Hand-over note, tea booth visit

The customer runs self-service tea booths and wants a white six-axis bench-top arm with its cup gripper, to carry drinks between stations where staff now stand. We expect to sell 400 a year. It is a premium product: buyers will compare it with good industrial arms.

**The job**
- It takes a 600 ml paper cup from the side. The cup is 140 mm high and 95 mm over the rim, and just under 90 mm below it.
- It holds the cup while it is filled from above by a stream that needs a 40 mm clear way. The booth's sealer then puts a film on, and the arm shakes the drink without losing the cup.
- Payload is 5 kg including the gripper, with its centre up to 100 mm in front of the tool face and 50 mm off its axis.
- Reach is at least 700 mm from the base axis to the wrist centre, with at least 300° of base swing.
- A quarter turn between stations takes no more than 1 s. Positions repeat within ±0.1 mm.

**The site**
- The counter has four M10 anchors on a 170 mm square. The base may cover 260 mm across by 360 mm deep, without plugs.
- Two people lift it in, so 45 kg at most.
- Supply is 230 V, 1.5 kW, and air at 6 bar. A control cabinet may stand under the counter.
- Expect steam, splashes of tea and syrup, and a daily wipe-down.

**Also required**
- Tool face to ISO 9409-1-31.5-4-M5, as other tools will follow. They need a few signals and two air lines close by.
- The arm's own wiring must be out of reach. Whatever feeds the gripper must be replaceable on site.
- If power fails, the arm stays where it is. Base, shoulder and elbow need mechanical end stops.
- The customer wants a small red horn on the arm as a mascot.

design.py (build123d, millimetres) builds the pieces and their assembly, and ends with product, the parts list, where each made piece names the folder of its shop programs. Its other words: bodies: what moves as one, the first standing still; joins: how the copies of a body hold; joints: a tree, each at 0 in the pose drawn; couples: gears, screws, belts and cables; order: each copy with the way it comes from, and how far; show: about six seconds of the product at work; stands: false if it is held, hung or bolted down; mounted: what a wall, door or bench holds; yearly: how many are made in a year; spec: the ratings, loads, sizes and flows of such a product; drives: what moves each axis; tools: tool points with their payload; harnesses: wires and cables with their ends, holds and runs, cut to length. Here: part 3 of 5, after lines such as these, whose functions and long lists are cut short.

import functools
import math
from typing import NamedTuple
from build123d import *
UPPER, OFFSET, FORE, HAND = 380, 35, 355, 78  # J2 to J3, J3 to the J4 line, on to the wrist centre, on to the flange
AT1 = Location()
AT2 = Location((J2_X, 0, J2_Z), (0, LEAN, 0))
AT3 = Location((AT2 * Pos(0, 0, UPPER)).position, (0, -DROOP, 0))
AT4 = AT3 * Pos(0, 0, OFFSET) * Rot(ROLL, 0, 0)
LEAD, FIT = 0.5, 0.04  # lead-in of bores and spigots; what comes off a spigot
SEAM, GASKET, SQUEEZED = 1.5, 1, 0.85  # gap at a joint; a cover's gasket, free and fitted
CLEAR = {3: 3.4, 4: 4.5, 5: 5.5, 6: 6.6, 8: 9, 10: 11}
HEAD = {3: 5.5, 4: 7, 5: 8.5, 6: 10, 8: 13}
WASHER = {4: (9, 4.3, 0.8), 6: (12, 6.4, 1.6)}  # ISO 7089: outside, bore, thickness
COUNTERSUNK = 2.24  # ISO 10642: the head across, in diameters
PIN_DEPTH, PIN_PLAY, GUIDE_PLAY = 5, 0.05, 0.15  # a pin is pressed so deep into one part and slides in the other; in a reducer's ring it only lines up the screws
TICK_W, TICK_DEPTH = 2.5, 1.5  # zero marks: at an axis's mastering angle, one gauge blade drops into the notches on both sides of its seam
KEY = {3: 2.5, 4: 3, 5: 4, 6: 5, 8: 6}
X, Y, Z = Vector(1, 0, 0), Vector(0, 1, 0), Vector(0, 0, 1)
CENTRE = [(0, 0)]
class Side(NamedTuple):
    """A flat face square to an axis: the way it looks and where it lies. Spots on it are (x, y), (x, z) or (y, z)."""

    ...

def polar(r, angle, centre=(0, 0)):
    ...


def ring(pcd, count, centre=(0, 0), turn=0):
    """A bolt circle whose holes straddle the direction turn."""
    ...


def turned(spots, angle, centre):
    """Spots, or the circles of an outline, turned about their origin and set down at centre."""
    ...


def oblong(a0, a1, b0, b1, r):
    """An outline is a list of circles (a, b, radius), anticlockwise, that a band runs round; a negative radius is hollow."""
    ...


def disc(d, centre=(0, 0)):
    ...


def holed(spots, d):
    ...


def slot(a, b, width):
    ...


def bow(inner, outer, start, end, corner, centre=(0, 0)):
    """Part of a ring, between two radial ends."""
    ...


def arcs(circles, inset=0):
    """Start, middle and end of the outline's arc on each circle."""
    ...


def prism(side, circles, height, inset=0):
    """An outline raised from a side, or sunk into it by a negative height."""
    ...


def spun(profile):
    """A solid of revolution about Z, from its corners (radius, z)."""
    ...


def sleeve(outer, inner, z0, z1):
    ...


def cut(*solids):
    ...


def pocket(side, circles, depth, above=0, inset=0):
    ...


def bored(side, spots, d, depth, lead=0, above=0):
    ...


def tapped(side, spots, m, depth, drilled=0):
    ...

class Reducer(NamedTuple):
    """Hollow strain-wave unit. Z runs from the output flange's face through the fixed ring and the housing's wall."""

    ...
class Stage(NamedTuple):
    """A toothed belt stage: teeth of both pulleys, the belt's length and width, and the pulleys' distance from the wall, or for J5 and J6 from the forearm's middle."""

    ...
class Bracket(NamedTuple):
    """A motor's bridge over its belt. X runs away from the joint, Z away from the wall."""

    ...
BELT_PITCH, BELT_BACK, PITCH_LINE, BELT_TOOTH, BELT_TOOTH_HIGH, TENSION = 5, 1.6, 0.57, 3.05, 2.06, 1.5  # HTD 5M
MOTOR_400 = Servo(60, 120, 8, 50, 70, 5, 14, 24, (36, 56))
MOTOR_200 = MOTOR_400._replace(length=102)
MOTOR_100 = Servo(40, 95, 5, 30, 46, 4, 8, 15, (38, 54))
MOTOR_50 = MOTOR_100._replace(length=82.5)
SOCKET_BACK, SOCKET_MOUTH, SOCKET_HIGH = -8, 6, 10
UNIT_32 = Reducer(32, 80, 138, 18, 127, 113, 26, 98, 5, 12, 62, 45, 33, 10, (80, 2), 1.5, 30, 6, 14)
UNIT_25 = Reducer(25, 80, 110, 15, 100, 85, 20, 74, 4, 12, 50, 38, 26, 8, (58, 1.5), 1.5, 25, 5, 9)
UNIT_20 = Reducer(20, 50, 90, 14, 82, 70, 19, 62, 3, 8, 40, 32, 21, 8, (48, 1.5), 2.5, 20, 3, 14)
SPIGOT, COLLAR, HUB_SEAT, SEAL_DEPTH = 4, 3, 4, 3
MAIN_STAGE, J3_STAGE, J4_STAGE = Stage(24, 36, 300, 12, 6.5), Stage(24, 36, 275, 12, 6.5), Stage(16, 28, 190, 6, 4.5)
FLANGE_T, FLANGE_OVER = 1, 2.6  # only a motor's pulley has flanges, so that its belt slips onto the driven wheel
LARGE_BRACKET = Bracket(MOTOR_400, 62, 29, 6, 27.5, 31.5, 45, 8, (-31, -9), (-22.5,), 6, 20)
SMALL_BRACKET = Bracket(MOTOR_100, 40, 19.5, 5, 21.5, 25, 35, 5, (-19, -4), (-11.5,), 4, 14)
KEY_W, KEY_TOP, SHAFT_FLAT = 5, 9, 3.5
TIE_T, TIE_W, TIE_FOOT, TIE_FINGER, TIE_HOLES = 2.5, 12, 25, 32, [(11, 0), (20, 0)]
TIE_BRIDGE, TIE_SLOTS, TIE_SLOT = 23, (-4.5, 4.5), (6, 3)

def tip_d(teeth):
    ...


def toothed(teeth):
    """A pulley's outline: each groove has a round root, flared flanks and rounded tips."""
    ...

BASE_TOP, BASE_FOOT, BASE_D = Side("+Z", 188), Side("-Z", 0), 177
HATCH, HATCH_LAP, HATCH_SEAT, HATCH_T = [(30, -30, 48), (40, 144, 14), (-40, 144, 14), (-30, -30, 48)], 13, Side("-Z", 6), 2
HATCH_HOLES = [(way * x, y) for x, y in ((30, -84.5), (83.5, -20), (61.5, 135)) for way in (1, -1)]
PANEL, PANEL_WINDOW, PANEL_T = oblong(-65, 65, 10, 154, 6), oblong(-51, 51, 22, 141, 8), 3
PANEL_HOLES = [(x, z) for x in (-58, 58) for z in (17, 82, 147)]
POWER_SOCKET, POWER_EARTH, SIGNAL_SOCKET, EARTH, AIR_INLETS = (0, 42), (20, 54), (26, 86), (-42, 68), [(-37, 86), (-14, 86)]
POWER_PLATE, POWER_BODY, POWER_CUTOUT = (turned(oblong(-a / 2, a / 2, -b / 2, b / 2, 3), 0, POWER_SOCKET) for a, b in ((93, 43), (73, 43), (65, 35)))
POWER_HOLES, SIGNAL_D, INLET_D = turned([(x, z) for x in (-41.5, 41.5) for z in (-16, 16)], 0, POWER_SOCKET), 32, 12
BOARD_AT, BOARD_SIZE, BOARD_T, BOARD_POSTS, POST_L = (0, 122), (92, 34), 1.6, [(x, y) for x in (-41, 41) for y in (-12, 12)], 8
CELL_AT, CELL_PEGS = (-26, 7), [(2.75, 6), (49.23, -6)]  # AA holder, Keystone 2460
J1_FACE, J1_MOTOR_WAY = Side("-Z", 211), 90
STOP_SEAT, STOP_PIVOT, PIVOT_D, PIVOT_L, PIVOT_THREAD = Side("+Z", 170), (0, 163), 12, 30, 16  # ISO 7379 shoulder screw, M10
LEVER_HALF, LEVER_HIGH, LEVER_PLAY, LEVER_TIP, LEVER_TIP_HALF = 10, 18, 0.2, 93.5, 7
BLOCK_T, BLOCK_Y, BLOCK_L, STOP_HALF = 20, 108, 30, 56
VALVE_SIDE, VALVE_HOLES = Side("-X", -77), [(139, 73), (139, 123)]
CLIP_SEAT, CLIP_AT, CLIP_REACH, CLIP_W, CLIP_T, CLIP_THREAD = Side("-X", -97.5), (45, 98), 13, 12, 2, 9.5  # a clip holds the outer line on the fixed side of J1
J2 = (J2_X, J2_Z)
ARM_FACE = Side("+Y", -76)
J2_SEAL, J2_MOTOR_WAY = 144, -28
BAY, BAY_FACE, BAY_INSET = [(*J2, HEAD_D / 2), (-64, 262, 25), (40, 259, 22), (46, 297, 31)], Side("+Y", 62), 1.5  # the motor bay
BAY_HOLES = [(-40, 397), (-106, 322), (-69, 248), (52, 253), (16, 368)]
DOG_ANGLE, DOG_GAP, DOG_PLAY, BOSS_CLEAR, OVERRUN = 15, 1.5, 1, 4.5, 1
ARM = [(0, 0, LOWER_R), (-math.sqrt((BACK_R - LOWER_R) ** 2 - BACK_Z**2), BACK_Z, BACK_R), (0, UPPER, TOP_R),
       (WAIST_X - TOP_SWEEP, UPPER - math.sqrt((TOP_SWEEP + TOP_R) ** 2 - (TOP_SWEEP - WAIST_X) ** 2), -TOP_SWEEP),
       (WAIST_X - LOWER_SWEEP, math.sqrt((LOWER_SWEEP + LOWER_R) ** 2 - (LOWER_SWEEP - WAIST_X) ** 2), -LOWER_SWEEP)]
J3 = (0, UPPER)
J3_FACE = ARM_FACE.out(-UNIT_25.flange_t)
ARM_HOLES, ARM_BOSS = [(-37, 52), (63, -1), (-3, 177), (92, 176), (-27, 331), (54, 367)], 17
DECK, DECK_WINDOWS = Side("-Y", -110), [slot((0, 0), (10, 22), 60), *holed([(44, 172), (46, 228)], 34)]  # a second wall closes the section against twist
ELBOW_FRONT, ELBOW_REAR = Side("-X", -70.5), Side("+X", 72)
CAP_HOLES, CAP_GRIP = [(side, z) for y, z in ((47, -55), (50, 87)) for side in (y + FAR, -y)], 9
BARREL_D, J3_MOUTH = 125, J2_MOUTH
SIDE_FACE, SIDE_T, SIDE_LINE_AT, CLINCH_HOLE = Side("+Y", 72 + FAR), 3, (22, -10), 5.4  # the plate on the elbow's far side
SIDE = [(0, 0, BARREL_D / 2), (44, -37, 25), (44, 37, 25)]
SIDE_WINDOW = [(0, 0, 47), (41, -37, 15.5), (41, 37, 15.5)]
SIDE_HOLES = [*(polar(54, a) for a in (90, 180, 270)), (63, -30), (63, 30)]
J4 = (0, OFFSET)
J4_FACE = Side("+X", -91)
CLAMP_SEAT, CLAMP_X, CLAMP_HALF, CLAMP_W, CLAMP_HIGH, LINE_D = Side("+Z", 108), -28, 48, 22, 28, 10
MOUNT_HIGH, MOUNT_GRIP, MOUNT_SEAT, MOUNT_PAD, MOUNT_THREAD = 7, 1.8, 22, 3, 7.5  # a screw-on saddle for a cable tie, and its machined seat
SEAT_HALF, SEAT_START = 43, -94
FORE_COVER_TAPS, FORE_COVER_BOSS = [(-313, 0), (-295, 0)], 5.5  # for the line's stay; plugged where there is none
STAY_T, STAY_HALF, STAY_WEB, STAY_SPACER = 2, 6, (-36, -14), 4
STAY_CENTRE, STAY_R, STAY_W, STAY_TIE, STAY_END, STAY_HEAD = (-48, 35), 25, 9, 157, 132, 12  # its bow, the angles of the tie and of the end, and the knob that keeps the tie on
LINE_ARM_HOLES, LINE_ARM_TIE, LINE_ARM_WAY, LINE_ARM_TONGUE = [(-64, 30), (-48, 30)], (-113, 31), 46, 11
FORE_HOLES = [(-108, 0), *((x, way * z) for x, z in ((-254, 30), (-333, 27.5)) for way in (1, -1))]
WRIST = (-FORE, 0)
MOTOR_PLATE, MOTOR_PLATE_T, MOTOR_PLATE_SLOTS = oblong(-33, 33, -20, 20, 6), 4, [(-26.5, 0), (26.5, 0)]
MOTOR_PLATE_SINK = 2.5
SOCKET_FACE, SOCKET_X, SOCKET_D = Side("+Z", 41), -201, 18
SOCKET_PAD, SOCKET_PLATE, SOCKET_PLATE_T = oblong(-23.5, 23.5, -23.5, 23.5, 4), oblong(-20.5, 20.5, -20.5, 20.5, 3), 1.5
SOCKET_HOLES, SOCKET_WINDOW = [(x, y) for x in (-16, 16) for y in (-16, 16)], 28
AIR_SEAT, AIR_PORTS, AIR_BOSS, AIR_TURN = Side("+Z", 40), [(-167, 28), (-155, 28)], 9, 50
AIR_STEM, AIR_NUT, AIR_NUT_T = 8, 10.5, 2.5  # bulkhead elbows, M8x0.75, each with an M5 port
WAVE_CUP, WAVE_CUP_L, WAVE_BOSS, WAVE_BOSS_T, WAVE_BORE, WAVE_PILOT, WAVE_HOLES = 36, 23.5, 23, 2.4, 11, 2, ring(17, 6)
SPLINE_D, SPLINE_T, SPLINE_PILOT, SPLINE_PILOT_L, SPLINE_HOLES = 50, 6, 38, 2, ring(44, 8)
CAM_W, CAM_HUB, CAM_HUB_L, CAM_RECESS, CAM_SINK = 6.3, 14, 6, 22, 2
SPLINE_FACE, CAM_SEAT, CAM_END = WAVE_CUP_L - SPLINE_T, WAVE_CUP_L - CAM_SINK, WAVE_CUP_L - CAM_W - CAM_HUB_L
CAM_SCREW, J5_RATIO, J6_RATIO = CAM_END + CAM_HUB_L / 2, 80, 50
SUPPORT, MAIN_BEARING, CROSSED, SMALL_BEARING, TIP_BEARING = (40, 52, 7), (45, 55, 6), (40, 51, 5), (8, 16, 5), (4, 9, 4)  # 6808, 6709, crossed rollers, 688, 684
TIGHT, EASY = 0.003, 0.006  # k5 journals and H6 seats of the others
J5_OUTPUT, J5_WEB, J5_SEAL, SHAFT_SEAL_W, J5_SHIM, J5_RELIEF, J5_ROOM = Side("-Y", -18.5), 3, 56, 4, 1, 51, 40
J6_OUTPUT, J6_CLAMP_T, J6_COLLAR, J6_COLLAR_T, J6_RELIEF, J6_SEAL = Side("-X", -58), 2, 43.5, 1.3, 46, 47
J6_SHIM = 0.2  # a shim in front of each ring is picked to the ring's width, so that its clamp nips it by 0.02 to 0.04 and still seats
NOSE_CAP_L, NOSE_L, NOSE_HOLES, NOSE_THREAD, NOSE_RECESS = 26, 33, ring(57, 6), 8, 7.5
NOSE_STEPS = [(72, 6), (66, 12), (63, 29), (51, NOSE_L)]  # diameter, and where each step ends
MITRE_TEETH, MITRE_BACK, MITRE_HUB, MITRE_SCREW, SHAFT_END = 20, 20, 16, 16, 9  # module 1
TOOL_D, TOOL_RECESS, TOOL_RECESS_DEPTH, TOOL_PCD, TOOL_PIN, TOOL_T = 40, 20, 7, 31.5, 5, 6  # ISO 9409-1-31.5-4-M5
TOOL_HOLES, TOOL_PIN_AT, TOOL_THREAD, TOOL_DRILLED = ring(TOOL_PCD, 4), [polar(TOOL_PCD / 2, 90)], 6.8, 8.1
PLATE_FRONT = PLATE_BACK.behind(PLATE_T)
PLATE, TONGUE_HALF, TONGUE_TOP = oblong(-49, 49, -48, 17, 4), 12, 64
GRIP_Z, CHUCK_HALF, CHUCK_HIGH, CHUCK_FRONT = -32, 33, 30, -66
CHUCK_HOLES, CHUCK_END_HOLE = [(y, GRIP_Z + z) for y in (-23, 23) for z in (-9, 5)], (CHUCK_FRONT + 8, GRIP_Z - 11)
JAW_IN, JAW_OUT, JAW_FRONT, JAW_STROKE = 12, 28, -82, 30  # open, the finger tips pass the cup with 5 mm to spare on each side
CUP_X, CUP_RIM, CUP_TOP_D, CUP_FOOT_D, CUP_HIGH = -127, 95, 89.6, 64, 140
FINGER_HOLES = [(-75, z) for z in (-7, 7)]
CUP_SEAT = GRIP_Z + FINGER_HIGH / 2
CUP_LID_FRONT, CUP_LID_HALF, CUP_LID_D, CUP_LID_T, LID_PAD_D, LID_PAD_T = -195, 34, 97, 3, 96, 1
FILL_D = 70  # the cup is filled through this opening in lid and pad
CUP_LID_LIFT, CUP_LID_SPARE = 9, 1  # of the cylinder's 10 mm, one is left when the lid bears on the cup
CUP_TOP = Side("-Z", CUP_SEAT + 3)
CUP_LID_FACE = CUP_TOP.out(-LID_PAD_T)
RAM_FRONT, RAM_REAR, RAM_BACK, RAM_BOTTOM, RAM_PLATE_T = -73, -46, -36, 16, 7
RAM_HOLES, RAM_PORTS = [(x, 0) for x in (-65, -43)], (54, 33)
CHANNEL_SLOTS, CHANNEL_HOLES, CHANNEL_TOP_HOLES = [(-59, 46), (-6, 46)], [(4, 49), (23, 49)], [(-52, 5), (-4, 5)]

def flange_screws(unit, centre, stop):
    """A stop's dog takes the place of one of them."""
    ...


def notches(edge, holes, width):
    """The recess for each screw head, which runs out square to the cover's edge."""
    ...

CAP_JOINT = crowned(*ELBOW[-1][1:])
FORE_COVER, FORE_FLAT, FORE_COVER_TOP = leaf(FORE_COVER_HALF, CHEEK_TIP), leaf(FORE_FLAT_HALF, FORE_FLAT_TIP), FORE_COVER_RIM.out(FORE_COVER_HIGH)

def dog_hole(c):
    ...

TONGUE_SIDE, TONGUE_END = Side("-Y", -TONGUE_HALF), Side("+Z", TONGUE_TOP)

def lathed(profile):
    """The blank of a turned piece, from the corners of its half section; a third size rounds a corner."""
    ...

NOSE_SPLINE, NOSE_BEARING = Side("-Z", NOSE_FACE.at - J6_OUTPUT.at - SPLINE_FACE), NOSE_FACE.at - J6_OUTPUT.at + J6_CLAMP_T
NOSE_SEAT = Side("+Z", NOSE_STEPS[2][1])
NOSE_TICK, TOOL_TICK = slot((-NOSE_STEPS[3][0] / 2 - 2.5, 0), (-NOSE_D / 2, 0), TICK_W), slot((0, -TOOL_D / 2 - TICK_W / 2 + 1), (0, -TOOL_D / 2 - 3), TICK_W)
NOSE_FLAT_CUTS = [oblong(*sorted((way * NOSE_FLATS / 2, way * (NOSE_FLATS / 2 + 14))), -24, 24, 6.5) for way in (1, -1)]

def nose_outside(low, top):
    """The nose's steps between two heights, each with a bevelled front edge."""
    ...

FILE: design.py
def nose_cap_profile():
    """It carries the circular spline at its back and the crossed rollers at its front."""
    recess, bore, relief, seat, room = SPLINE_D / 2 + 0.2, SPLINE_PILOT / 2, J6_RELIEF / 2, (CROSSED[1] + EASY) / 2, NOSE_BEARING - J6_CLAMP_T - 1
    return [(recess, 0), *nose_outside(0, NOSE_CAP_L), (seat + 0.3, NOSE_CAP_L), (seat, NOSE_CAP_L - 0.3), (seat, NOSE_BEARING), (relief, NOSE_BEARING), (relief, room),
            (bore, room), (bore, NOSE_SPLINE.at + 0.3), (bore + 0.3, NOSE_SPLINE.at), (recess, NOSE_SPLINE.at)]


def make_nose_cap():
    with BuildPart() as part:
        add(lathed(nose_cap_profile()))
        bored(Side("+Z", NOSE_CAP_L), NOSE_HOLES, CLEAR[3], NOSE_CAP_L)
        tapped(NOSE_SPLINE, SPLINE_HOLES, 3, NOSE_THREAD)
        for flat in NOSE_FLAT_CUTS:
            pocket(Side("-Z", 0), flat, NOSE_STEPS[0][1])
    return part.part


def nose_ring_profile():
    """It clamps the outer ring of the crossed rollers through its shim, and holds the seal."""
    seat, relief, seal, shoulder = (CROSSED[1] + FIT) / 2, J6_RELIEF / 2, J6_SEAL / 2, NOSE_BEARING + CROSSED[2] + J6_SHIM
    return [(seat, NOSE_CAP_L), *nose_outside(NOSE_CAP_L, NOSE_L), (seal + LEAD, NOSE_L), (seal, NOSE_L - LEAD), (seal, NOSE_L - SHAFT_SEAL_W), (relief, NOSE_L - SHAFT_SEAL_W),
            (relief, shoulder), (seat, shoulder)]


def make_nose_ring():
    with BuildPart() as part:
        add(lathed(nose_ring_profile()))
        bored(NOSE_SEAT, NOSE_HOLES, CLEAR[3], NOSE_SEAT.at - NOSE_CAP_L)
        pocket(NOSE_SEAT, NOSE_TICK, TICK_DEPTH)
    return part.part


TOOL_FACE, TOOL_BACK, TOOL_BACK_THREAD = Side("+Z", 0), Side("-Z", J6_CLAMP_T - J6_OUTPUT.at - HAND), 6.5


def tool_flange_profile():
    """Behind the pilot come the seal's land, a collar, the journal of the crossed rollers and a spigot for the cup."""
    pilot, collar, journal, spigot = (TOOL_D - FIT / 2) / 2, J6_COLLAR / 2, (CROSSED[0] + TIGHT) / 2, (WAVE_BORE - FIT / 2) / 2
    back = TOOL_BACK.at
    low, step = back - J6_CLAMP_T - WAVE_PILOT, back + CROSSED[2] + J6_SHIM
    return [(0, low), (spigot - LEAD, low), (spigot, low + LEAD), (spigot, back), (journal - 0.3, back), (journal, back + 0.3), (journal, step), (collar, step),
            (collar, step + J6_COLLAR_T), (pilot, step + J6_COLLAR_T), (pilot, -LEAD), (pilot - LEAD, 0), (0, 0)]


def make_tool_flange():  # ISO 9409-1-31.5-4-M5
    with BuildPart() as part:
        add(lathed(tool_flange_profile()))
        bored(TOOL_FACE, CENTRE, TOOL_RECESS, TOOL_RECESS_DEPTH, LEAD)
        tapped(TOOL_FACE, TOOL_HOLES, 5, TOOL_THREAD, TOOL_DRILLED)
        bored(TOOL_FACE, TOOL_PIN_AT, TOOL_PIN, 6)
        tapped(TOOL_BACK, WAVE_HOLES, 4, TOOL_BACK_THREAD)
        pocket(TOOL_FACE, TOOL_TICK, TOOL_T)
    return part.part


# ================================================================ sheet pieces, flat on Z
def sheet(edge, thickness, openings, inset=0):
    with BuildPart() as part:
        add(prism(Side("+Z", 0), edge, thickness, inset))
        cut(*[prism(Side("+Z", 0), opening, thickness) for opening in openings])
    return part.part


def make_bottom_plate():
    return sheet(HATCH, HATCH_T, holed(HATCH_HOLES, CLEAR[4]), 0.5 - HATCH_LAP)


POST_HOLE, BOARD_HOLES = 4.2, turned(BOARD_POSTS, 0, BOARD_AT)


def make_connector_panel():
    return sheet(PANEL, PANEL_T, [POWER_CUTOUT, disc(SIGNAL_D + 0.4, SIGNAL_SOCKET), disc(4, EARTH), *holed(AIR_INLETS, INLET_D + 0.4),
                                  *holed(PANEL_HOLES, CLEAR[4]), *holed(POWER_HOLES, 4), *holed(BOARD_HOLES, POST_HOLE)])


def make_elbow_side_plate():
    return sheet(SIDE, SIDE_T, [*holed(SIDE_HOLES, CLEAR[4]), disc(CLINCH_HOLE, SIDE_LINE_AT)], 1.5)


def make_socket_plate():
    return sheet(SOCKET_PLATE, SOCKET_PLATE_T, [disc(SOCKET_D + 0.4), *holed(SOCKET_HOLES, CLEAR[3])])


def make_j6_clamp_ring():
    return sheet(disc(J6_COLLAR), J6_CLAMP_T, [disc(WAVE_BORE + 0.2), *holed(WAVE_HOLES, CLEAR[4])])


def make_cup_lid():
    """A ring that lies over the cup's rim, with a square tab in front and a tail for the cylinder's table."""
    corner, blend, end, r = 2, 20, RAM_HOLES[1][0] + 6, CUP_LID_D / 2
    hollow = CUP_X - math.sqrt((r + blend) ** 2 - (CUP_LID_HALF + blend) ** 2), -CUP_LID_HALF - blend, -blend
    near = [(CUP_LID_FRONT + corner, corner - CUP_LID_HALF, corner), hollow, (CUP_X, 0, r), (end - corner, corner - TONGUE_HALF, corner)]
    return sheet([*near, *((x, -y, r) for x, y, r in near[::-1])], CUP_LID_T, [disc(FILL_D, (CUP_X, 0)), *holed(RAM_HOLES, CLEAR[4])])


def make_lid_pad():
    return sheet(disc(LID_PAD_D), LID_PAD_T, [disc(FILL_D)])


def make_battery_board():
    length, width = BOARD_SIZE
    return sheet(oblong(-length / 2, length / 2, -width / 2, width / 2, 2), BOARD_T, [*holed(BOARD_POSTS, 3.2), *holed(turned(CELL_PEGS, 0, CELL_AT), 2.6)])


def make_tie_bracket():
    """A foot and a finger; the cable tie goes round the bridge between the finger's two slots."""
    with BuildPart() as part:
        with BuildSketch(Plane.XZ) as section:
            Polygon((0, -TIE_FINGER), (TIE_T, -TIE_FINGER), (TIE_T, 0), (TIE_FOOT, 0), (TIE_FOOT, TIE_T), (0, TIE_T), align=None)
            fillet(section.vertices().sort_by_distance((TIE_T, 0, 0))[0], TIE_T)
            fillet(section.vertices().sort_by_distance((0, TIE_T, 0))[0], 2 * TIE_T)
        extrude(amount=TIE_W / 2, both=True)
        bored(Side("+Z", TIE_T), TIE_HOLES, CLEAR[3], TIE_T)
        with Locations([(0, 0, z - TIE_BRIDGE) for z in TIE_SLOTS]):
            Box(4 * TIE_T, *TIE_SLOT, mode=Mode.SUBTRACT)
    return part.part


STAY_HOLES, STAY_FACE = [(x - FORE_COVER_TAPS[0][0], 0) for x, _ in FORE_COVER_TAPS], Side("-Y", -STAY_HALF - 2 * STAY_T)
STAY_FOOT = [(STAY_WEB[0] + 1, 1 - STAY_HALF, 1), (*STAY_HOLES[1], STAY_HALF), (STAY_WEB[0] + 3, STAY_HALF - 3, 3)]
STAY_BOW = [(STAY_WEB[1] - STAY_W / 2, STAY_CENTRE[1] - STAY_R, STAY_W / 2), (*STAY_CENTRE, STAY_W / 2 - STAY_R),
            (*polar(STAY_R, STAY_END, STAY_CENTRE), STAY_W / 2), (*STAY_CENTRE, STAY_R + STAY_W / 2)]
STAY_KNOB = disc(STAY_HEAD, STAY_BOW[2][:2])


def make_line_stay():
    """A foot, and a bow that stands behind the line and is tied to it."""
    bend, top = -STAY_HALF - STAY_T, STAY_BOW[0][1]
    with BuildPart() as part:
        with BuildSketch(Plane.YZ.offset(STAY_WEB[0])) as section:
            Polygon((STAY_FACE.at, 0), (0, 0), (0, STAY_T), (bend, STAY_T), (bend, top), (STAY_FACE.at, top), align=None)
            fillet(section.vertices().sort_by_distance((bend, STAY_T, 0))[0], STAY_T)
            fillet(section.vertices().sort_by_distance((STAY_FACE.at, 0, 0))[0], 2 * STAY_T)
        extrude(amount=STAY_WEB[1] - STAY_WEB[0])
        add([prism(Side("+Z", 0), STAY_FOOT, STAY_T), prism(STAY_FACE, STAY_BOW, -STAY_T), prism(STAY_FACE, STAY_KNOB, -STAY_T)])
        bored(Side("+Z", STAY_T), STAY_HOLES, CLEAR[4], STAY_T)
    return part.part


def make_line_arm():
    """It reaches forward over the lid; the line is tied to its slanted tongue."""
    root, end = (polar(way * LINE_ARM_TONGUE, LINE_ARM_WAY, LINE_ARM_TIE) for way in (1, -1))
    with BuildPart() as part:
        for shape in ([(*root, 5), (*LINE_ARM_HOLES[0], 7), (*LINE_ARM_HOLES[1], 6)], slot(root, end, 7), disc(10, end)):
            add(prism(Side("+Z", 0), shape, STAY_T))
        bored(Side("+Z", STAY_T), LINE_ARM_HOLES, CLEAR[4], STAY_T)
    return part.part


def gasket(edge, inset, width, holes, m, eye):
    """A rubber band along a rim, with an eye at each screw."""
    flat = Side("+Z", 0)
    opening = prism(flat, edge, GASKET, inset + width).cut(*[prism(flat, notch, GASKET) for notch in notches(edge, holes, eye)])
    with BuildPart() as part:
        add(prism(flat, edge, GASKET, inset))
        cut(opening)
        bored(flat.out(GASKET), holes, CLEAR[m], GASKET)
    return part.part


def make_panel_gasket():
    return sheet(PANEL, GASKET, [PANEL_WINDOW, *holed(PANEL_HOLES, CLEAR[4])])


def make_bottom_gasket():
    return sheet(HATCH, GASKET, [HATCH, *holed(HATCH_HOLES, CLEAR[4])], 0.5 - HATCH_LAP)


def make_shoulder_gasket():
    return gasket(BAY, BAY_INSET + 0.5, 4, BAY_HOLES, 4, 12)


def make_upper_arm_gasket():
    return gasket(ARM, 0.5, 4.5, ARM_HOLES, 4, 14)


def make_elbow_cap_gasket():
    return gasket(CAP_JOINT, 0.5, 4.5, CAP_HOLES, 4, 13)


def make_elbow_side_gasket():
    return sheet(SIDE, GASKET, [SIDE_WINDOW, *holed(SIDE_HOLES, CLEAR[4])], 2)


def make_forearm_gasket():
    return gasket(FORE_COVER, 0.3, 3.2, FORE_HOLES, 3, 8)


def make_socket_gasket():
    return sheet(SOCKET_PAD, GASKET, [disc(SOCKET_WINDOW), *holed(SOCKET_HOLES, CLEAR[3])])


# ================================================================ bought pieces
def revolved(*profiles):
    with BuildPart() as part:
        for profile in profiles:
            add(spun(profile))
    return part.part


def hexagon(across, z0, z1):
    return Solid.extrude(Face(Wire.make_polygon([(*polar(across / math.sqrt(3), 60 * k), z0) for k in range(6)])), Z * (z1 - z0))


def block(x0, x1, y0, y1, z0, z1):
    return Solid.make_box(x1 - x0, y1 - y0, z1 - z0, Plane((x0, y0, z0)))


CAP_SCREW, BUTTON, SUNK, GRUB = "ISO4762", "ISO7380", "ISO10642", "ISO4026"


@functools.cache
def make_screw(kind, m, length):
    r, tip = m / 2, 0.12 * m
    head = {CAP_SCREW: [(r, 0), (HEAD[m] / 2, 0), (HEAD[m] / 2, 0.9 * m), (HEAD[m] / 2 - 0.08 * m, m)],
            BUTTON: [(r, 0), (0.95 * m, 0), (0.95 * m, 0.1 * m), (0.75 * m, 0.38 * m), (0.45 * m, 0.55 * m)],
            SUNK: [(r, r - COUNTERSUNK * r), (COUNTERSUNK * r, 0)], GRUB: [(r, 0)]}[kind]
    top, key = head[-1][1], {CAP_SCREW: KEY[m], GRUB: r}.get(kind, KEY[m] - 0.5)
    with BuildPart() as part:
        add(spun([(0, -length), (r - tip, -length), (r, tip - length), *head, (0, top)]))
        cut(hexagon(key, top - (0.5 if kind == CAP_SCREW else 0.35) * m, top))
    return part.part


@functools.cache
def make_nut(d, across, high):
    with BuildPart() as part:
        add(hexagon(across, 0, high) & spun([(d / 2, 0), (across / 2, 0), (0.6 * across, 0.058 * across), (0.6 * across, high - 0.058 * across), (across / 2, high), (d / 2, high)]))
    return part.part


def make_sleeve(outer, inner, length):
    """Shaft seals, washers, spacers and standoffs."""
    with BuildPart() as part:
        add(sleeve(outer, inner, 0, length))
    return part.part


def ball_row(bore, outside, width, play=0):
    return Pos(0, 0, width / 2) * Solid.make_torus((bore + outside) / 4, 0.14 * (outside - bore) + play)


def make_inner_ring(bore, outside, width):
    """With its balls or rollers and their cage as one ring."""
    with BuildPart() as part:
        add([sleeve(bore + (outside - bore) / 3, bore, 0, width), ball_row(bore, outside, width)])
    return part.part


def make_outer_ring(bore, outside, width):
    """With its two seals."""
    with BuildPart() as part:
        add(sleeve(outside, bore + (outside - bore) / 3 + 0.2, 0, width))
        cut(ball_row(bore, outside, width, 0.03))
    return part.part


def make_pin(d, length):
    r, tip = d / 2, 0.1 * d
    return revolved([(0, 0), (r - tip, 0), (r, tip), (r, length - tip), (r - tip, length), (0, length)])


def make_clinch_nut():
    return revolved([(2, -0.9), (CLINCH_HOLE / 2, -0.9), (CLINCH_HOLE / 2, 0), (4, 0), (4, 2), (2, 2)])


def make_stud(d, length):
    return revolved([(0, 0), (d / 2, 0), (d / 2, length - LEAD), (d / 2 - LEAD, length), (0, length)])


def make_o_ring(bore, cord):
    with BuildPart() as part:
        Torus((bore + cord) / 2, cord / 2)
    return part.part


def make_face_seal(d, depth):
    """Sits in a counterbore; its lip bears on the next link across the seam."""
    r, lip = d / 2, SEAM + 0.3
    return revolved([(r - 2.5, -depth), (r, -depth), (r, 0), (r - 1, 0), (r - 0.4, lip), (r - 1.4, lip), (r - 2.5, 0)])


def make_pivot_screw():
    """Its origin is the middle of the shoulder's end."""
    r = (PIVOT_D - FIT) / 2
    with BuildPart() as part:
        add(spun([(0, -PIVOT_THREAD), (4.2, -PIVOT_THREAD), (5, 0.8 - PIVOT_THREAD), (5, 0), (r, 0), (r, PIVOT_L), (9, PIVOT_L), (9, PIVOT_L + 9), (0, PIVOT_L + 9)]))
        cut(hexagon(6, PIVOT_L + 4, PIVOT_L + 9))
    return part.part


def make_lever_buffer():
    with BuildPart() as part:
        Box(BLOCK_T, BLOCK_L, LEVER_HIGH, align=(Align.CENTER, Align.MIN, Align.MIN))
    return part.part


def make_track_buffer(c):
    """A urethane block as it lies in its track; the boss backs it at the angle 0."""
    sizes = c.unit.ring_d / 2 + DOG_GAP, c.track[1] - DOG_GAP, 0, c.buffer_angle
    with BuildPart() as part:
        add(prism(Side("+Z", 0), [bow(*sizes, c.corner - DOG_GAP)[0], *bow(*sizes, 0.5)[1:]], c.buffer_high))
    return part.part


def set_screw_thread(teeth, face, motor):
    """The side, spot, size and depth of a pulley's set screw."""
    return Side("+X", tip_d(teeth) / 2), [(0, face / 2)], 4 if motor.shaft > 8 else 3, tip_d(teeth) / 2 - motor.shaft / 2 + 1


def make_pulley(teeth, face, motor, flanged=True):
    """A catalogue pulley, bored for that motor's shaft."""
    over, rim = FLANGE_T * flanged, tip_d(teeth) / 2 + FLANGE_OVER
    with BuildPart() as part:
        add(prism(Side("+Z", 0), toothed(teeth), face))
        if flanged:
            add([spun([(0, z), (rim - FLANGE_OVER, z), (rim, z + way * 0.4), (rim, z + way * FLANGE_T), (0, z + way * FLANGE_T)]) for z, way in ((0, -1), (face, 1))])
        bored(Side("+Z", face + over), CENTRE, motor.shaft, face + 2 * over)
        bored(*set_screw_thread(teeth, face, motor))
        if motor.shaft > 8:  # keyway, DIN 6885
            Box(KEY_TOP + 0.3, KEY_W, 4 * face, align=(Align.MIN, Align.CENTER, Align.CENTER), mode=Mode.SUBTRACT)
    return part.part


def make_plug(m, head, thread):
    with BuildPart() as part:
        add(spun([(0, -thread), (m / 2, -thread), (m / 2, 0), (head / 2, 0), (head / 2, 1.2), (head / 2 - 0.8, 2), (0, 2)]))
        cut(hexagon(m / 2, 0, 2))
    return part.part


def flexspline_r(unit):
    return round(unit.size * 1.27)


def o_ring_groove(unit):
    bore, cord = unit.o_ring
    return bore + 2.35 * cord, bore - 0.35 * cord, 0.76 * cord


def make_reducer_ring(unit):
    r, inner, shaft, top = (unit.ring_d - FIT) / 2, flexspline_r(unit) + 0.3, unit.shaft / 2 + 0.3, unit.length
    outer, bore, depth = o_ring_groove(unit)
    with BuildPart() as part:
        add(spun([(inner, unit.flange_t + 0.3), (r, unit.flange_t + 0.3), (r, top - LEAD), (r - LEAD, top), (shaft, top), (shaft, top - 4), (inner, top - 4)]))
        cut(sleeve(outer, bore, top - depth, top))
        tapped(Side("+Z", top), ring(unit.ring_pcd, unit.count), unit.screw, 2.5 * unit.screw + 2)
        bored(Side("+Z", top), unit.ring_pin(), unit.screw + GUIDE_PLAY, PIN_DEPTH + 1)
    return part.part


def make_reducer_output(unit):
    spigot, r, flex, bore = (unit.pilot - FIT) / 2, unit.flange_d / 2, flexspline_r(unit), unit.bore / 2
    holes, back = ring(unit.flange_pcd, unit.count), Side("+Z", unit.flange_t)
    with BuildPart() as part:
        add(spun([(bore, -SPIGOT), (spigot - LEAD, -SPIGOT), (spigot, LEAD - SPIGOT), (spigot, 0), (r, 0), (r, unit.flange_t), (flex, unit.flange_t),
                  (flex, unit.length - 5), (flex - 1, unit.length - 5), (flex - 1, 7), (bore, 7)]))
        bored(back, holes, CLEAR[unit.screw], unit.flange_t)
        bored(back, holes, HEAD[unit.screw] + 1, unit.sink)
        bored(back, unit.pins(-180 / unit.count), unit.pin + PIN_PLAY, unit.flange_t)
    return part.part


def input_end(unit, stage):
    return Side("+Z", unit.length + unit.wall + stage.lift + HUB_SEAT)


def make_wave_generator(unit, stage):
    r, cam, end = (unit.shaft - FIT) / 2, flexspline_r(unit) - 1.3, input_end(unit, stage)
    with BuildPart() as part:
        add(spun([(unit.bore / 2, 7.3), (r, 7.3), (r, unit.length - 16), (cam, unit.length - 16), (cam, unit.length - 5), (r, unit.length - 5), (r, end.at), (unit.bore / 2, end.at)]))
        tapped(end, unit.hub_holes, 3, 8)
    return part.part


CAM_SIDE = Side("+X", CAM_HUB / 2)


def make_wrist_reducer_case():
    """The circular spline."""
    outer, pilot, teeth, low = (SPLINE_D - FIT / 2) / 2, (SPLINE_PILOT - FIT / 2) / 2, WAVE_CUP / 2 + 0.15, SPLINE_FACE - SPLINE_PILOT_L
    with BuildPart() as part:
        add(spun([(teeth, low), (pilot, low), (pilot, SPLINE_FACE), (outer, SPLINE_FACE), (outer, WAVE_CUP_L), (teeth, WAVE_CUP_L)]))
        bored(Side("+Z", WAVE_CUP_L), SPLINE_HOLES, CLEAR[3], SPLINE_T)
    return part.part


def make_wrist_reducer_output():
    """The flexspline: a thin cup, whose boss stands proud of both faces of its floor."""
    bore, boss, cup, wall = WAVE_BORE / 2, WAVE_BOSS / 2, WAVE_CUP / 2, 0.6
    low, high = (WAVE_BOSS_T - wall) / 2, (WAVE_BOSS_T + wall) / 2
    with BuildPart() as part:
        add(spun([(bore, 0), (boss, 0), (boss, low), (cup, low), (cup, WAVE_CUP_L), (cup - wall, WAVE_CUP_L), (cup - wall, high), (boss, high), (boss, WAVE_BOSS_T), (bore, WAVE_BOSS_T)]))
        bored(Side("+Z", WAVE_BOSS_T), WAVE_HOLES, CLEAR[4], WAVE_BOSS_T)
    return part.part


def make_wrist_reducer_input():
    """The wave generator with its bearing; its hub lies inside the cup."""
    bore, hub, cam, recess, back = SMALL_BEARING[0] / 2, CAM_HUB / 2, WAVE_CUP / 2 - 0.8, CAM_RECESS / 2, WAVE_CUP_L - CAM_W
    with BuildPart() as part:
        add(spun([(bore, CAM_END), (hub, CAM_END), (hub, back), (cam, back), (cam, WAVE_CUP_L), (recess, WAVE_CUP_L), (recess, CAM_SEAT), (bore, CAM_SEAT)]))
        bored(CAM_SIDE, [(0, CAM_SCREW)], 3, CAM_HUB / 2)
    return part.part


def socket_mouths(motor):
    """The middle of the power socket's and of the encoder socket's mouth; both look along Y."""
    return [Vector(motor.frame / 2 + SOCKET_HIGH / 2, SOCKET_MOUTH, -z) for z in motor.sockets]


def make_stator(motor):
    """The frame with windings, brake and encoder. Its shaft points along Z."""
    half, face, rotor = motor.frame / 2, Side("+Z", 0), 0.28 * motor.frame
    with BuildPart() as part:
        add(prism(face, oblong(-half, half, -half, half, 3), -motor.length))
        cut(*[prism(face.out(-motor.flange), slot(spot, (2 * spot[0], 2 * spot[1]), HEAD[motor.screw] + 1.5), -motor.length) for spot in ring(motor.pcd, 4)])
        add(prism(face, disc(motor.pilot - FIT), 2.5))
        add([block(half - 1, half + SOCKET_HIGH, SOCKET_BACK, SOCKET_MOUTH, -z - 6.5, 6.5 - z) for z in motor.sockets])
        bored(face, motor.holes, CLEAR[motor.screw], motor.flange)
        bored(face.out(2.5), CENTRE, motor.shaft + 0.4, motor.length - 6)
        bored(face.out(-motor.flange - 4), CENTRE, 2 * rotor + 0.6, motor.length - motor.flange - 40)
    return part.part


def make_rotor(motor):
    r, rotor, front, back = (motor.shaft - FIT / 2) / 2, 0.28 * motor.frame, -motor.flange - 4.2, 36.2 - motor.length
    with BuildPart() as part:
        add(spun([(0, 9 - motor.length), (r, 9 - motor.length), (r, back), (rotor, back), (rotor, front), (r, front), (r, motor.stub - LEAD), (r - LEAD, motor.stub), (0, motor.stub)]))
        if motor.shaft > 8:  # key, DIN 6885
            add(block(0, KEY_TOP, 0.06 - KEY_W / 2, KEY_W / 2 - 0.06, motor.stub - 18, motor.stub - 2))
        else:
            cut(block(SHAFT_FLAT, 6, -6, 6, motor.stub - 10, motor.stub))
    return part.part


def make_belt(stage):
    """A belt as fitted, the large pulley at the origin."""
    flat, way = Side("+Z", 1), [(0, 0, tip_d(stage.large) / 2), (stage.span, 0, tip_d(stage.small) / 2)]
    (_, _, start), (end, _, _) = arcs(way)
    count, angle = int((math.dist(start, end) - 22) / BELT_PITCH), math.degrees(math.atan2(end[1] - start[1], end[0] - start[0]))
    spots = turned([(BELT_PITCH * (k - (count - 1) / 2), BELT_TOOTH_HIGH - BELT_TOOTH / 2) for k in range(count)], angle, [(a + b) / 2 for a, b in zip(start, end)])
    with BuildPart() as part:
        add(prism(flat, way, stage.width, -BELT_BACK) - prism(flat, way, stage.width))
        add([prism(flat, disc(BELT_TOOTH, (x, side * y)), stage.width) for x, y in spots for side in (1, -1)])  # teeth on the free spans only
    return part.part


def make_mitre_gear():
    """Straight mitre gear with its cone's apex at the origin."""
    r, slant, inner = MITRE_TEETH / 2, math.sqrt(0.5), 0.7
    flank = [(-1.6, 0.98), (-0.6, 0.88), (0, 0.71), (0.5, 0.52), (0.95, 0.31)]  # height and half thickness on the back cone
    corners = [Vector(r + h * slant, way * t, r - h * slant) for way in (1, -1) for h, t in flank[::way]]
    tooth = Solid.make_loft([Wire.make_polygon([corner * k for corner in corners]) for k in (1, inner)], True)
    root = (r - 1.25 * slant, r + 1.25 * slant)
    with BuildPart() as part:
        add(spun([(4, inner * root[1]), (inner * root[0], inner * root[1]), root, (MITRE_HUB / 2, 2 * r - MITRE_HUB / 2), (MITRE_HUB / 2, MITRE_BACK), (4, MITRE_BACK)]))
        add([Rot(0, 0, 360 * k / MITRE_TEETH) * tooth for k in range(MITRE_TEETH)])
        bored(Side("+X", MITRE_HUB / 2), [(0, MITRE_SCREW)], 3, MITRE_HUB / 2)
    return part.part


POWER_FLANGE, POWER_HIGH, POWER_DEPTH, SIGNAL_DEPTH, USER_DEPTH = 4, 29, 12, 14, 8


def make_power_socket():
    """On the panel's outer face, which looks along -Z."""
    face = Side("-Z", 0)
    with BuildPart() as part:
        add([prism(face, POWER_PLATE, POWER_FLANGE), prism(face, POWER_BODY, POWER_HIGH), prism(face, POWER_CUTOUT, -POWER_DEPTH, 0.5)])
        pocket(face.out(POWER_HIGH), POWER_CUTOUT, 14)
        bored(face.out(POWER_FLANGE), POWER_HOLES, CLEAR[4], POWER_FLANGE)
    return part.part


def make_round_socket(d, depth, high):
    """A threaded panel socket or bulkhead union, open at its mouth."""
    r = d / 2
    return revolved([(0, -depth), (r, -depth), (r, 0), (r + 2.5, 0), (r + 2.5, 3), (r - 1, 3), (r - 1, high), (r - 3, high), (r - 3, high - 8), (0, high - 8)])


def make_air_inlet():
    r = INLET_D / 2
    return revolved([(1.25, -SIGNAL_DEPTH), (r, -SIGNAL_DEPTH), (r, 0), (r + 1.5, 0), (r + 1.5, 5), (r - 1, 5), (r - 1, 13), (2, 13), (2, 2), (1.25, 2)])


def make_user_socket():
    """Round socket with its screw cap on."""
    r = SOCKET_D / 2
    return revolved([(0, -USER_DEPTH), (r, -USER_DEPTH), (r, 0), (r + 3, 0), (r + 3, 2), (r, 2), (r, 5), (r + 2, 5), (r + 2, 17), (r + 1, 18), (0, 18)])


ELBOW_MOUTH = Vector(13, 0, 6)


def air_elbow(d, stem):
    with BuildPart() as part:
        add([spun([(0, -stem), (d / 2, -stem), (d / 2, 0), (d / 2 + 1.5, 0), (d / 2 + 1.5, 2), (4, 2.5), (4, 9), (3, 10), (0, 10)]),
             prism(Side("+X", 0), disc(7.6, (0, ELBOW_MOUTH.Z)), ELBOW_MOUTH.X)])
        bored(Side("+X", ELBOW_MOUTH.X), [(0, ELBOW_MOUTH.Z)], 2.5, ELBOW_MOUTH.X + 0.5)
        bored(Side("-Z", -stem), CENTRE, 2, stem + ELBOW_MOUTH.Z)
    return part.part


def make_air_elbow():
    return air_elbow(5, 4)


AIR_PORT = Side("-Z", -AIR_BOSS - AIR_NUT_T)


def make_bulkhead_elbow():
    """It is pushed through the wall and held by a nut outside; the air stays within the fitting."""
    with BuildPart() as part:
        add(air_elbow(AIR_STEM, -AIR_PORT.at))
        bored(AIR_PORT, CENTRE, 5, 5)
    return part.part


VALVE_T, VALVE_FRONT, VALVE_REAR, VALVE_INLET = 25.5, Side("-Y", 121), Side("+Y", 157), (VALVE_SIDE.at - 14, 82)
VALVE_PORTS = [(VALVE_SIDE.at - x, z) for x in (10, 19) for z in (92, 104)]

def make_valve_block():
    with BuildPart() as part:
        add(prism(VALVE_SIDE, oblong(VALVE_FRONT.at, VALVE_REAR.at, 67, 129, 2), VALVE_T))
        add([prism(VALVE_SIDE.out(VALVE_T), oblong(124, 154, z - 5, z + 5, 1), 12) for z in (92, 104)])
        add(prism(VALVE_REAR.out(-3), disc(9, (VALVE_SIDE.at - VALVE_T - 6, 104)), 12))  # the regulator's locking knob
        bored(VALVE_SIDE.out(VALVE_T), VALVE_HOLES, CLEAR[4], VALVE_T)
        bored(VALVE_FRONT, VALVE_PORTS, 2.5, 10)
        bored(VALVE_REAR, [VALVE_INLET], 4, 10)
    return part.part


CLIP_R = (LINE_D + 0.5) / 2 + CLIP_T


def make_line_clip():
    """A P-clip; its screw draws the band tight round the line, which runs along X."""
    end = Side("+X", CLIP_W / 2)
    with BuildPart() as part:
        add([prism(end, disc(2 * CLIP_R, (0, CLIP_R)), -CLIP_W), block(-CLIP_W / 2, CLIP_W / 2, 0, CLIP_REACH + CLIP_W / 2, 0, CLIP_T)])
        bored(end, [(0, CLIP_R)], 2 * (CLIP_R - CLIP_T), CLIP_W)
        bored(Side("+Z", CLIP_T), [(0, CLIP_REACH)], CLEAR[4], CLIP_T)
    return part.part


def make_tie_mount():
    """A saddle: the tie passes under its two bridges, over the head of its screw."""
    top = Side("+Z", MOUNT_HIGH)
    with BuildPart() as part:
        add(prism(top, oblong(-6, 6, -8.5, 8.5, 2), -MOUNT_HIGH))
        cut(block(-2.75, 2.75, -9, 9, MOUNT_HIGH - 2.8, MOUNT_HIGH - 1.2))
        bored(top, CENTRE, 8, MOUNT_HIGH - MOUNT_GRIP)
        bored(top, CENTRE, CLEAR[4], MOUNT_HIGH)
    return part.part


CHUCK_BACK, CHUCK_SIDE, CHUCK_PORTS = Side("+X", PLATE_FRONT.at), Side("+Y", CHUCK_HALF), [(x, GRIP_Z) for x in (-24, -44)]
CHUCK_SOLE, CHUCK_SOLE_HOLES = Side("-Z", GRIP_Z - CHUCK_HIGH / 2), [(x, y) for x in (-56, -22) for y in (-27, 27)]
RACK_HALF, RACK_HIGH, RACK_FRONT, RACK_BACK = 30, 8, CHUCK_FRONT + 4, CHUCK_FRONT + 12


def make_gripper_body():
    """Long-stroke parallel air gripper. The jaws' racks lie one over the other, and each slides out of the guide at its own side."""
    with BuildPart() as part:
        add(prism(CHUCK_BACK, oblong(-CHUCK_HALF, CHUCK_HALF, GRIP_Z - CHUCK_HIGH / 2, GRIP_Z + CHUCK_HIGH / 2, 2), CHUCK_FRONT - CHUCK_BACK.at))
        cut(block(CHUCK_FRONT, RACK_FRONT, -CHUCK_HALF, CHUCK_HALF, GRIP_Z - 6.1, GRIP_Z + 6.1))
        for way in (1, -1):
            cut(Pos(0, 0, GRIP_Z) * Rot(90 - 90 * way, 0, 0) * block(RACK_FRONT - 0.05, RACK_BACK + 0.05, -RACK_HALF, CHUCK_HALF, -0.1, RACK_HIGH + 0.1))
        bored(CHUCK_SOLE, CHUCK_SOLE_HOLES, 3.3, 5)
        bored(Side("-Y", -CHUCK_HALF), [CHUCK_END_HOLE], 3.3, 4)
        tapped(CHUCK_BACK, CHUCK_HOLES, 4, 10)
        tapped(CHUCK_SIDE, CHUCK_PORTS, 5, 5)
    return part.part


JAW_SIDE = Side("+Y", JAW_OUT)


def make_gripper_jaw():
    with BuildPart() as part:
        add([block(JAW_FRONT, CHUCK_FRONT - 0.1, JAW_IN, JAW_OUT, -12, 12), block(CHUCK_FRONT - 1, RACK_FRONT + 1, JAW_IN, JAW_OUT, 0.5, 6),
             block(RACK_FRONT, RACK_BACK, -RACK_HALF, RACK_HALF, 0.5, RACK_HIGH)])
        tapped(JAW_SIDE, FINGER_HOLES, 4, 9)
    return part.part


RAM_FACE, RAM_SOLE, RAM_ROD = Side("-X", RAM_FRONT), CUP_LID_FACE.out(-CUP_LID_T), (-60, 0)
PISTON_LOW, PISTON_HIGH, TABLE_TOP = 22, 28, 52


def ram_rail(play=0):
    """The rail of the ball guide, waisted where the balls run."""
    return [block(RAM_REAR, RAM_REAR + 3, -3.5 - play, 3.5 + play, RAM_BOTTOM - 12 * bool(play), TONGUE_TOP),
            block(RAM_REAR + 3 - play, RAM_REAR + 6 + play, -4.5 - play, 4.5 + play, RAM_BOTTOM - 12 * bool(play), TONGUE_TOP)]


def make_lid_cylinder():
    """Compact air slide, with the lid down on the cup. Its ball guide, not its rod, takes the lid's moment: 1.3 N m of the 1.7 allowed."""
    with BuildPart() as part:
        add([prism(TONGUE_END, oblong(RAM_FRONT, RAM_REAR, -TONGUE_HALF, TONGUE_HALF, 1.5), RAM_BOTTOM - TONGUE_TOP), *ram_rail()])
        bored(Side("-Z", RAM_BOTTOM), [RAM_ROD], 4.1, PISTON_LOW - RAM_BOTTOM)
        bored(Side("-Z", PISTON_LOW - CUP_LID_SPARE), [RAM_ROD], 10.1, PISTON_HIGH - PISTON_LOW + CUP_LID_SPARE + CUP_LID_LIFT)
        tapped(RAM_FACE, [(0, z) for z in RAM_PORTS], 5, 4.2)
        tapped(TONGUE_SIDE, CHANNEL_SLOTS[:1], 4, 9)
        tapped(TONGUE_END, CHANNEL_TOP_HOLES[:1], 4, 8)
    return part.part


def make_lid_cylinder_table():
    """The slide's L-shaped table, with rod and piston."""
    half = TONGUE_HALF - 1
    with BuildPart() as part:
        add([prism(RAM_SOLE, oblong(x, RAM_BACK, -half, half, 1.5), -high) for x, high in ((RAM_FRONT + 1, RAM_PLATE_T), (RAM_REAR + 1, TABLE_TOP - RAM_SOLE.at))])
        cut(*ram_rail(0.03))
        add([prism(RAM_SOLE, disc(4, RAM_ROD), RAM_SOLE.at - PISTON_LOW), prism(Side("+Z", PISTON_LOW), disc(10, RAM_ROD), PISTON_HIGH - PISTON_LOW)])
        tapped(RAM_SOLE, RAM_HOLES, 4, 7)
    return part.part


def make_cup():
    top, foot, wall, bead = CUP_TOP_D / 2, CUP_FOOT_D / 2, 0.5, CUP_TOP.at - CUP_SEAT
    return revolved([(0, 7 - CUP_HIGH), (foot - wall, 7 - CUP_HIGH), (foot - wall, -CUP_HIGH), (foot, -CUP_HIGH), (top, -bead - 5), (top, -bead), (CUP_RIM / 2 - 0.8, -bead), (CUP_RIM / 2, 0.8 - bead),
                     (CUP_RIM / 2, -0.8), (CUP_RIM / 2 - 0.8, 0), (top - wall, 0), (top - wall, -bead - 5), (foot + 0.2, 7.5 - CUP_HIGH), (0, 7.5 - CUP_HIGH)])


# ================================================================ where each copy sits, in the order of assembly
COPIES, JOINS, ROTORS, COUPLES, MOTORS = {}, [], [], [], {}
FLIP = Rot(180, 0, 0)
SCREW_NAMES, SCREWS = {CAP_SCREW: "Cap screw", BUTTON: "Button screw", SUNK: "Countersunk screw", GRUB: "Set screw"}, {}
PINS = {}


def frame(parent, origin, x, z):
    return parent * Plane(origin, x, z).location


def point(place, *at):
    return [round(v, 3) for v in (place * Pos(*at)).position]


def direction(place, way):
    return [round(v, 5) for v in (place * Pos(way)).position - place.position]


def laid(parent, side, thickness):
    """Where a flat piece lies on a side."""
    return parent * (side if side.plane.z_dir.dot(side.normal) > 0 else side.out(thickness)).plane.location


def fit(name, body, *places):
    """Enters copies of a piece, and gives their names."""
    known = COPIES.setdefault(name, [])
    known += [(body, place) for place in places]
    return [f"{name}-{k + 1}" for k in range(len(known) - len(places), len(known))]


def joined(copies, to, how="press"):
    JOINS.extend([copy, to, how] for copy in copies)
    return copies


def put(copies, place=None, way=Z, travel=40):
    return {"put": copies, **({"from": direction(place, way), "travel": travel} if place is not None else {})}


def group(name, steps, place, way, travel):
    return [{"group": name, "steps": steps}, put([f"@{name}"], place, way, travel)]


def screw(body, m, length, place, side, spots, kind=CAP_SCREW, colour="", travel=0):
    name = f"{colour} {SCREW_NAMES[kind]}".strip().capitalize() + f" M{m}x{length}"
    SCREWS[name] = kind, m, length
    return put(fit(name, body, *(place * at for at in side.places(spots))), place, side.normal, travel or length + 2)


def strong(*sizes, **more):
    """Screws that carry a drive's torque: black, class 12.9, with threadlocker. They get 1.8 N m (M3), 4.5 (M4) or 9 (M5)."""
    return screw(*sizes, colour="black", **more)


def slotted(body, m, length, place, side, spots, travel=0):
    """Screws that hold a belt's tension by friction. They bear on washers, and get 6 N m (M6) or 2 N m (M4) with threadlocker."""
    washers = fit(f"Washer M{m}", body, *(place * at for at in side.places(spots)))
    return [put(washers, place, side.normal, travel or 5), screw(body, m, length, place, side.out(WASHER[m][2]), spots, colour="black", travel=travel)]


def dowel(body, d, length, place, side, spots, into, depth=PIN_DEPTH):
    """Pins that are pressed so deep into a face."""
    name = f"Dowel pin {d}x{length}"
    PINS[name] = d, length
    return put(joined(fit(name, body, *(place * at for at in side.out(-depth).places(spots))), into), place, side.normal, length + 2)


def hinge(name, on, place, way=Z):
    ROTORS.append({"name": name, "type": "hinge", "on": on, "moves": name, "at": point(place, 0, 0, 0), "axis": direction(place, way)})


class Drive(NamedTuple):
    """One of the four hollow axes. fixed and output are its reducer's place in the housing and on the driven link; X of fixed points at the motor."""

    name: str
    unit: Reducer
    stage: Stage
    bracket: Bracket
    motor: str
    housing: str
    driven: str
    fixed: Location
    output: Location
    mouth: float
    sockets: float

    @property
    def wall(self):
        return self.fixed * Pos(0, 0, self.unit.length + self.unit.wall)


SERVOS = {"400 W": MOTOR_400, "200 W": MOTOR_200, "100 W": MOTOR_100, "50 W": MOTOR_50}
AXIS_1 = Drive("J1", UNIT_32, MAIN_STAGE, LARGE_BRACKET, "400 W", "base", "shoulder", frame(AT1, (0, 0, J1_FACE.at), Y, -Z),
               frame(AT1, (0, 0, J1_FACE.at), Y, -Z), J1_FACE.at - BASE_TOP.at, 0)
AXIS_2 = Drive("J2", UNIT_32, MAIN_STAGE, LARGE_BRACKET, "400 W", "shoulder", "upper arm", frame(AT1, ARM_FACE.point(J2), X, Y) * Rot(0, 0, -J2_MOTOR_WAY),
               frame(AT2, ARM_FACE.point((0, 0)), X, Y), SEAM, 180)
AXIS_3 = Drive("J3", UNIT_25, J3_STAGE, LARGE_BRACKET, "200 W", "elbow", "upper arm", frame(AT3, J3_FACE.point((0, 0)), X, Y),
               frame(AT2, J3_FACE.point(J3), X, Y), J3_MOUTH.at - J3_FACE.at, 0)
AXIS_4 = Drive("J4", UNIT_20, J4_STAGE, SMALL_BRACKET, "100 W", "elbow", "forearm", frame(AT3, J4_FACE.point(J4), Z, X),
               frame(AT4, J4_FACE.point((0, 0)), Z, X), ELBOW_FRONT.at - J4_FACE.at, 90)


def reducer_on_link(axis, link, c=None):
    """The reducer goes onto the driven link over its guide tube and its pins. At J2 and J3 these also carry the dog of the stop."""
    name, unit, place, size = axis.name, axis.unit, axis.output, axis.unit.size
    tube = fit(f"Guide tube {size}", axis.driven, place)
    parts = [*fit(f"Reducer {size} output", axis.driven, place), *fit(f"Reducer {size} ring", axis.housing, axis.fixed), *fit(f"Reducer {size} input", f"{name} input", axis.fixed)]
    hinge(f"{name} input", axis.housing, axis.fixed)
    COUPLES.append({"follows": f"{name} input", "drive": name, "ratio": unit.ratio * (-1 if name in ("J3", "J4") else 1), "between": [parts[2], parts[0]], "unit": True})
    way = -180 / unit.count
    steps = [put(tube, place), dowel(axis.driven, unit.pin, c.dog_pin if c else 2 * PIN_DEPTH, place, Side("+Z", 0), unit.pins(way)[not c:], link), put(parts, place, Z, 100),
             strong(axis.driven, unit.screw, unit.bolt, place, Side("+Z", unit.flange_t - unit.sink), flange_screws(unit, (0, 0), c and way))]
    if c:
        dog = place * Rot(0, 0, way)
        steps += [put(fit(f"Stop dog {size}", axis.driven, dog * Pos(0, 0, unit.flange_t)), place), strong(axis.driven, unit.screw, c.dog_screw, dog, Side("-Z", DECK.at - c.face.at), dog_hole(c))]
    return steps + [put(fit(f"O-ring {size}", axis.housing, axis.fixed * Pos(0, 0, unit.length - o_ring_groove(unit)[2] / 2)), place, Z, 50)]


def open_housing(axis, housing):
    """A housing takes the seal of its seam, and the pin that clocks the reducer's ring."""
    unit = axis.unit
    return [put(joined(fit(f"{axis.name} seal", axis.housing, axis.fixed * Pos(0, 0, axis.mouth) * FLIP), housing), axis.fixed, -Z, 10),
            dowel(axis.housing, unit.screw, 2 * PIN_DEPTH, axis.fixed, Side("-Z", unit.length), unit.ring_pin(), housing)]


def track_buffers(axis, c, parent, housing):
    floor, (*_, start, end) = frame(parent, c.floor.point(c.centre), X, -Y), c.track
    blocks = fit(f"Track buffer {c.unit.size}", axis.housing, floor * Rot(0, 0, start), floor * Rot(0, 0, end) * Pos(0, 0, c.buffer_high) * FLIP)
    return put(joined(blocks, housing, "glue"), floor, Z, 50)


def ring_screws(axis):
    unit = axis.unit
    return strong(axis.housing, unit.screw, 2 * unit.wall, axis.wall, Side("+Z", 0), ring(unit.ring_pcd, unit.count))


PULLEYS = {}


def pulley_on(body, teeth, stage, motor, place, flanged=True):
    """A pulley goes onto its shaft, and its set screw onto the key or flat."""
    name = f"Pulley {teeth} teeth"
    PULLEYS[name] = teeth, stage.face, motor, flanged
    _, spots, m, _ = set_screw_thread(teeth, stage.face, motor)
    pulley, seat = fit(name, body, place), KEY_TOP if motor.shaft > 8 else SHAFT_FLAT
    return pulley[0], [put(pulley, place, -Z, 25), screw(body, m, 6, place, Side("+X", seat + 6), spots, GRUB, travel=14)]


def servo(name, size, housing, place, sockets, stage, pulley_place):
    """A motor goes onto its bracket or plate, and takes its pulley."""
    motor, stator = SERVOS[size], place * Rot(0, 0, sockets)
    parts = [*fit(f"Motor {size} stator", housing, stator), *fit(f"Motor {size} rotor", f"{name} rotor", place)]
    MOTORS[name] = parts, motor, stator
    hinge(f"{name} rotor", housing, place, -Z)
    pulley, steps = pulley_on(f"{name} rotor", stage.small, stage, motor, pulley_place)
    grip = Side("-Z", -motor.flange)
    return pulley, [put(parts, place, -Z), strong(housing, motor.screw, motor.flange + motor.screw + 1, stator, grip, motor.holes), *steps]


def belt(name, housing, place, wheel, pulley, shaft):
    """An endless belt is looped over the motor's flanged pulley first, and then slips sideways onto the plain wheel."""
    copy = fit(f"{name} belt", housing, place)
    COUPLES.append({"follows": f"{name} rotor", "drive": shaft, "between": [pulley, wheel], "belt": copy[0]})
    return {"put": copy, "in_place": "threaded"}


def belt_drive(axis, travel, way=Z):
    name, unit, stage, bracket = axis.name, axis.unit, axis.stage, axis.bracket
    place, seat = axis.wall * Pos(0, 0, stage.lift), axis.wall * Pos(stage.span, 0, 0)
    wheel = fit(f"Input pulley {unit.size}", f"{name} input", place)
    steps = [put(wheel, place, Z, 25), strong(f"{name} input", 3, stage.face + 2, place, Side("+Z", stage.face), unit.hub_holes)]
    bridge = fit(f"{'Large' if bracket is LARGE_BRACKET else 'Small'} motor bracket", axis.housing, seat)
    pulley, motor = servo(name, axis.motor, axis.housing, seat * Pos(0, 0, bracket.height) * FLIP, axis.sockets, stage, seat * Pos(0, 0, stage.lift))
    loop = belt(name, axis.housing, place, wheel[0], pulley, f"{name} input")
    # The J3 motor comes from the rear with its belt hanging on its pulley, and the belt is led over the wheel through the side window; it is listed after the motor
    steps += group(f"{name} motor", [put(bridge), *motor, *[loop] * (way == Z)], seat, way, travel) + [loop] * (way != Z)
    return steps + slotted(axis.housing, bracket.screw, bracket.bolt, seat, Side("+Z", bracket.foot), bracket.holes, travel)


def wrist_drive(name, size, seat, x, sockets, stage, wheel, shaft):
    place = frame(AT4, seat.out(-MOTOR_PLATE_SINK).point((x, 0)), Z, seat.normal)
    plate = place * Rot(0, 0, 90)
    rim = place * Pos(0, 0, stage.lift + stage.face - SEAT_HALF + MOTOR_PLATE_SINK) * FLIP
    pulley, motor = servo(name, size, "forearm", place, sockets, stage, rim)
    return [*group(f"{name} motor", [put(fit("Wrist motor plate", "forearm", plate)), *motor], place, Z, 110),
            belt(name, "forearm", frame(AT4, Side(seat.way, 0).out(stage.lift + stage.face).point(WRIST), X, -seat.normal), wheel, pulley, shaft),
            *slotted("forearm", 4, 12, plate, Side("+Z", MOTOR_PLATE_T), MOTOR_PLATE_SLOTS)]


TIES, SADDLES = [], {}


def tie_bracket(body, parent, side, at, way):
    """Its finger reaches into the casting past the lug."""
    place = frame(parent, side.point(at), side.point(polar(1, way, at)) - side.point(at), side.normal)
    copy = fit("Tie bracket", body, place)
    TIES.append((copy[0], place))
    return [put(copy, place), screw(body, 3, 8, place, Side("+Z", TIE_T), TIE_HOLES)]


def saddle(name, body, parent, side, spot, angle):
    """A tie mount and its screw; the line runs at that angle on the face."""
    place = frame(parent, side.point(spot), side.point(polar(1, angle, spot)) - side.point(spot), side.normal)
    copy = fit("Tie mount", body, place)
    SADDLES[name] = copy[0], place
    return [put(copy, place, Z, 10), screw(body, 4, 8, place, Side("+Z", MOUNT_GRIP), CENTRE, BUTTON, travel=15)]


def closed(body, parent, side, gasket_name, cover, thickness=None):
    """A gasket and its cover: a casting where it is drawn, or a plate of that thickness."""
    place = parent if thickness is None else laid(parent, side.out(SQUEEZED), thickness)
    return [put(fit(gasket_name, body, laid(parent, side, GASKET)), parent, side.normal, 80), put(fit(cover, body, place), parent, side.normal, 80)]
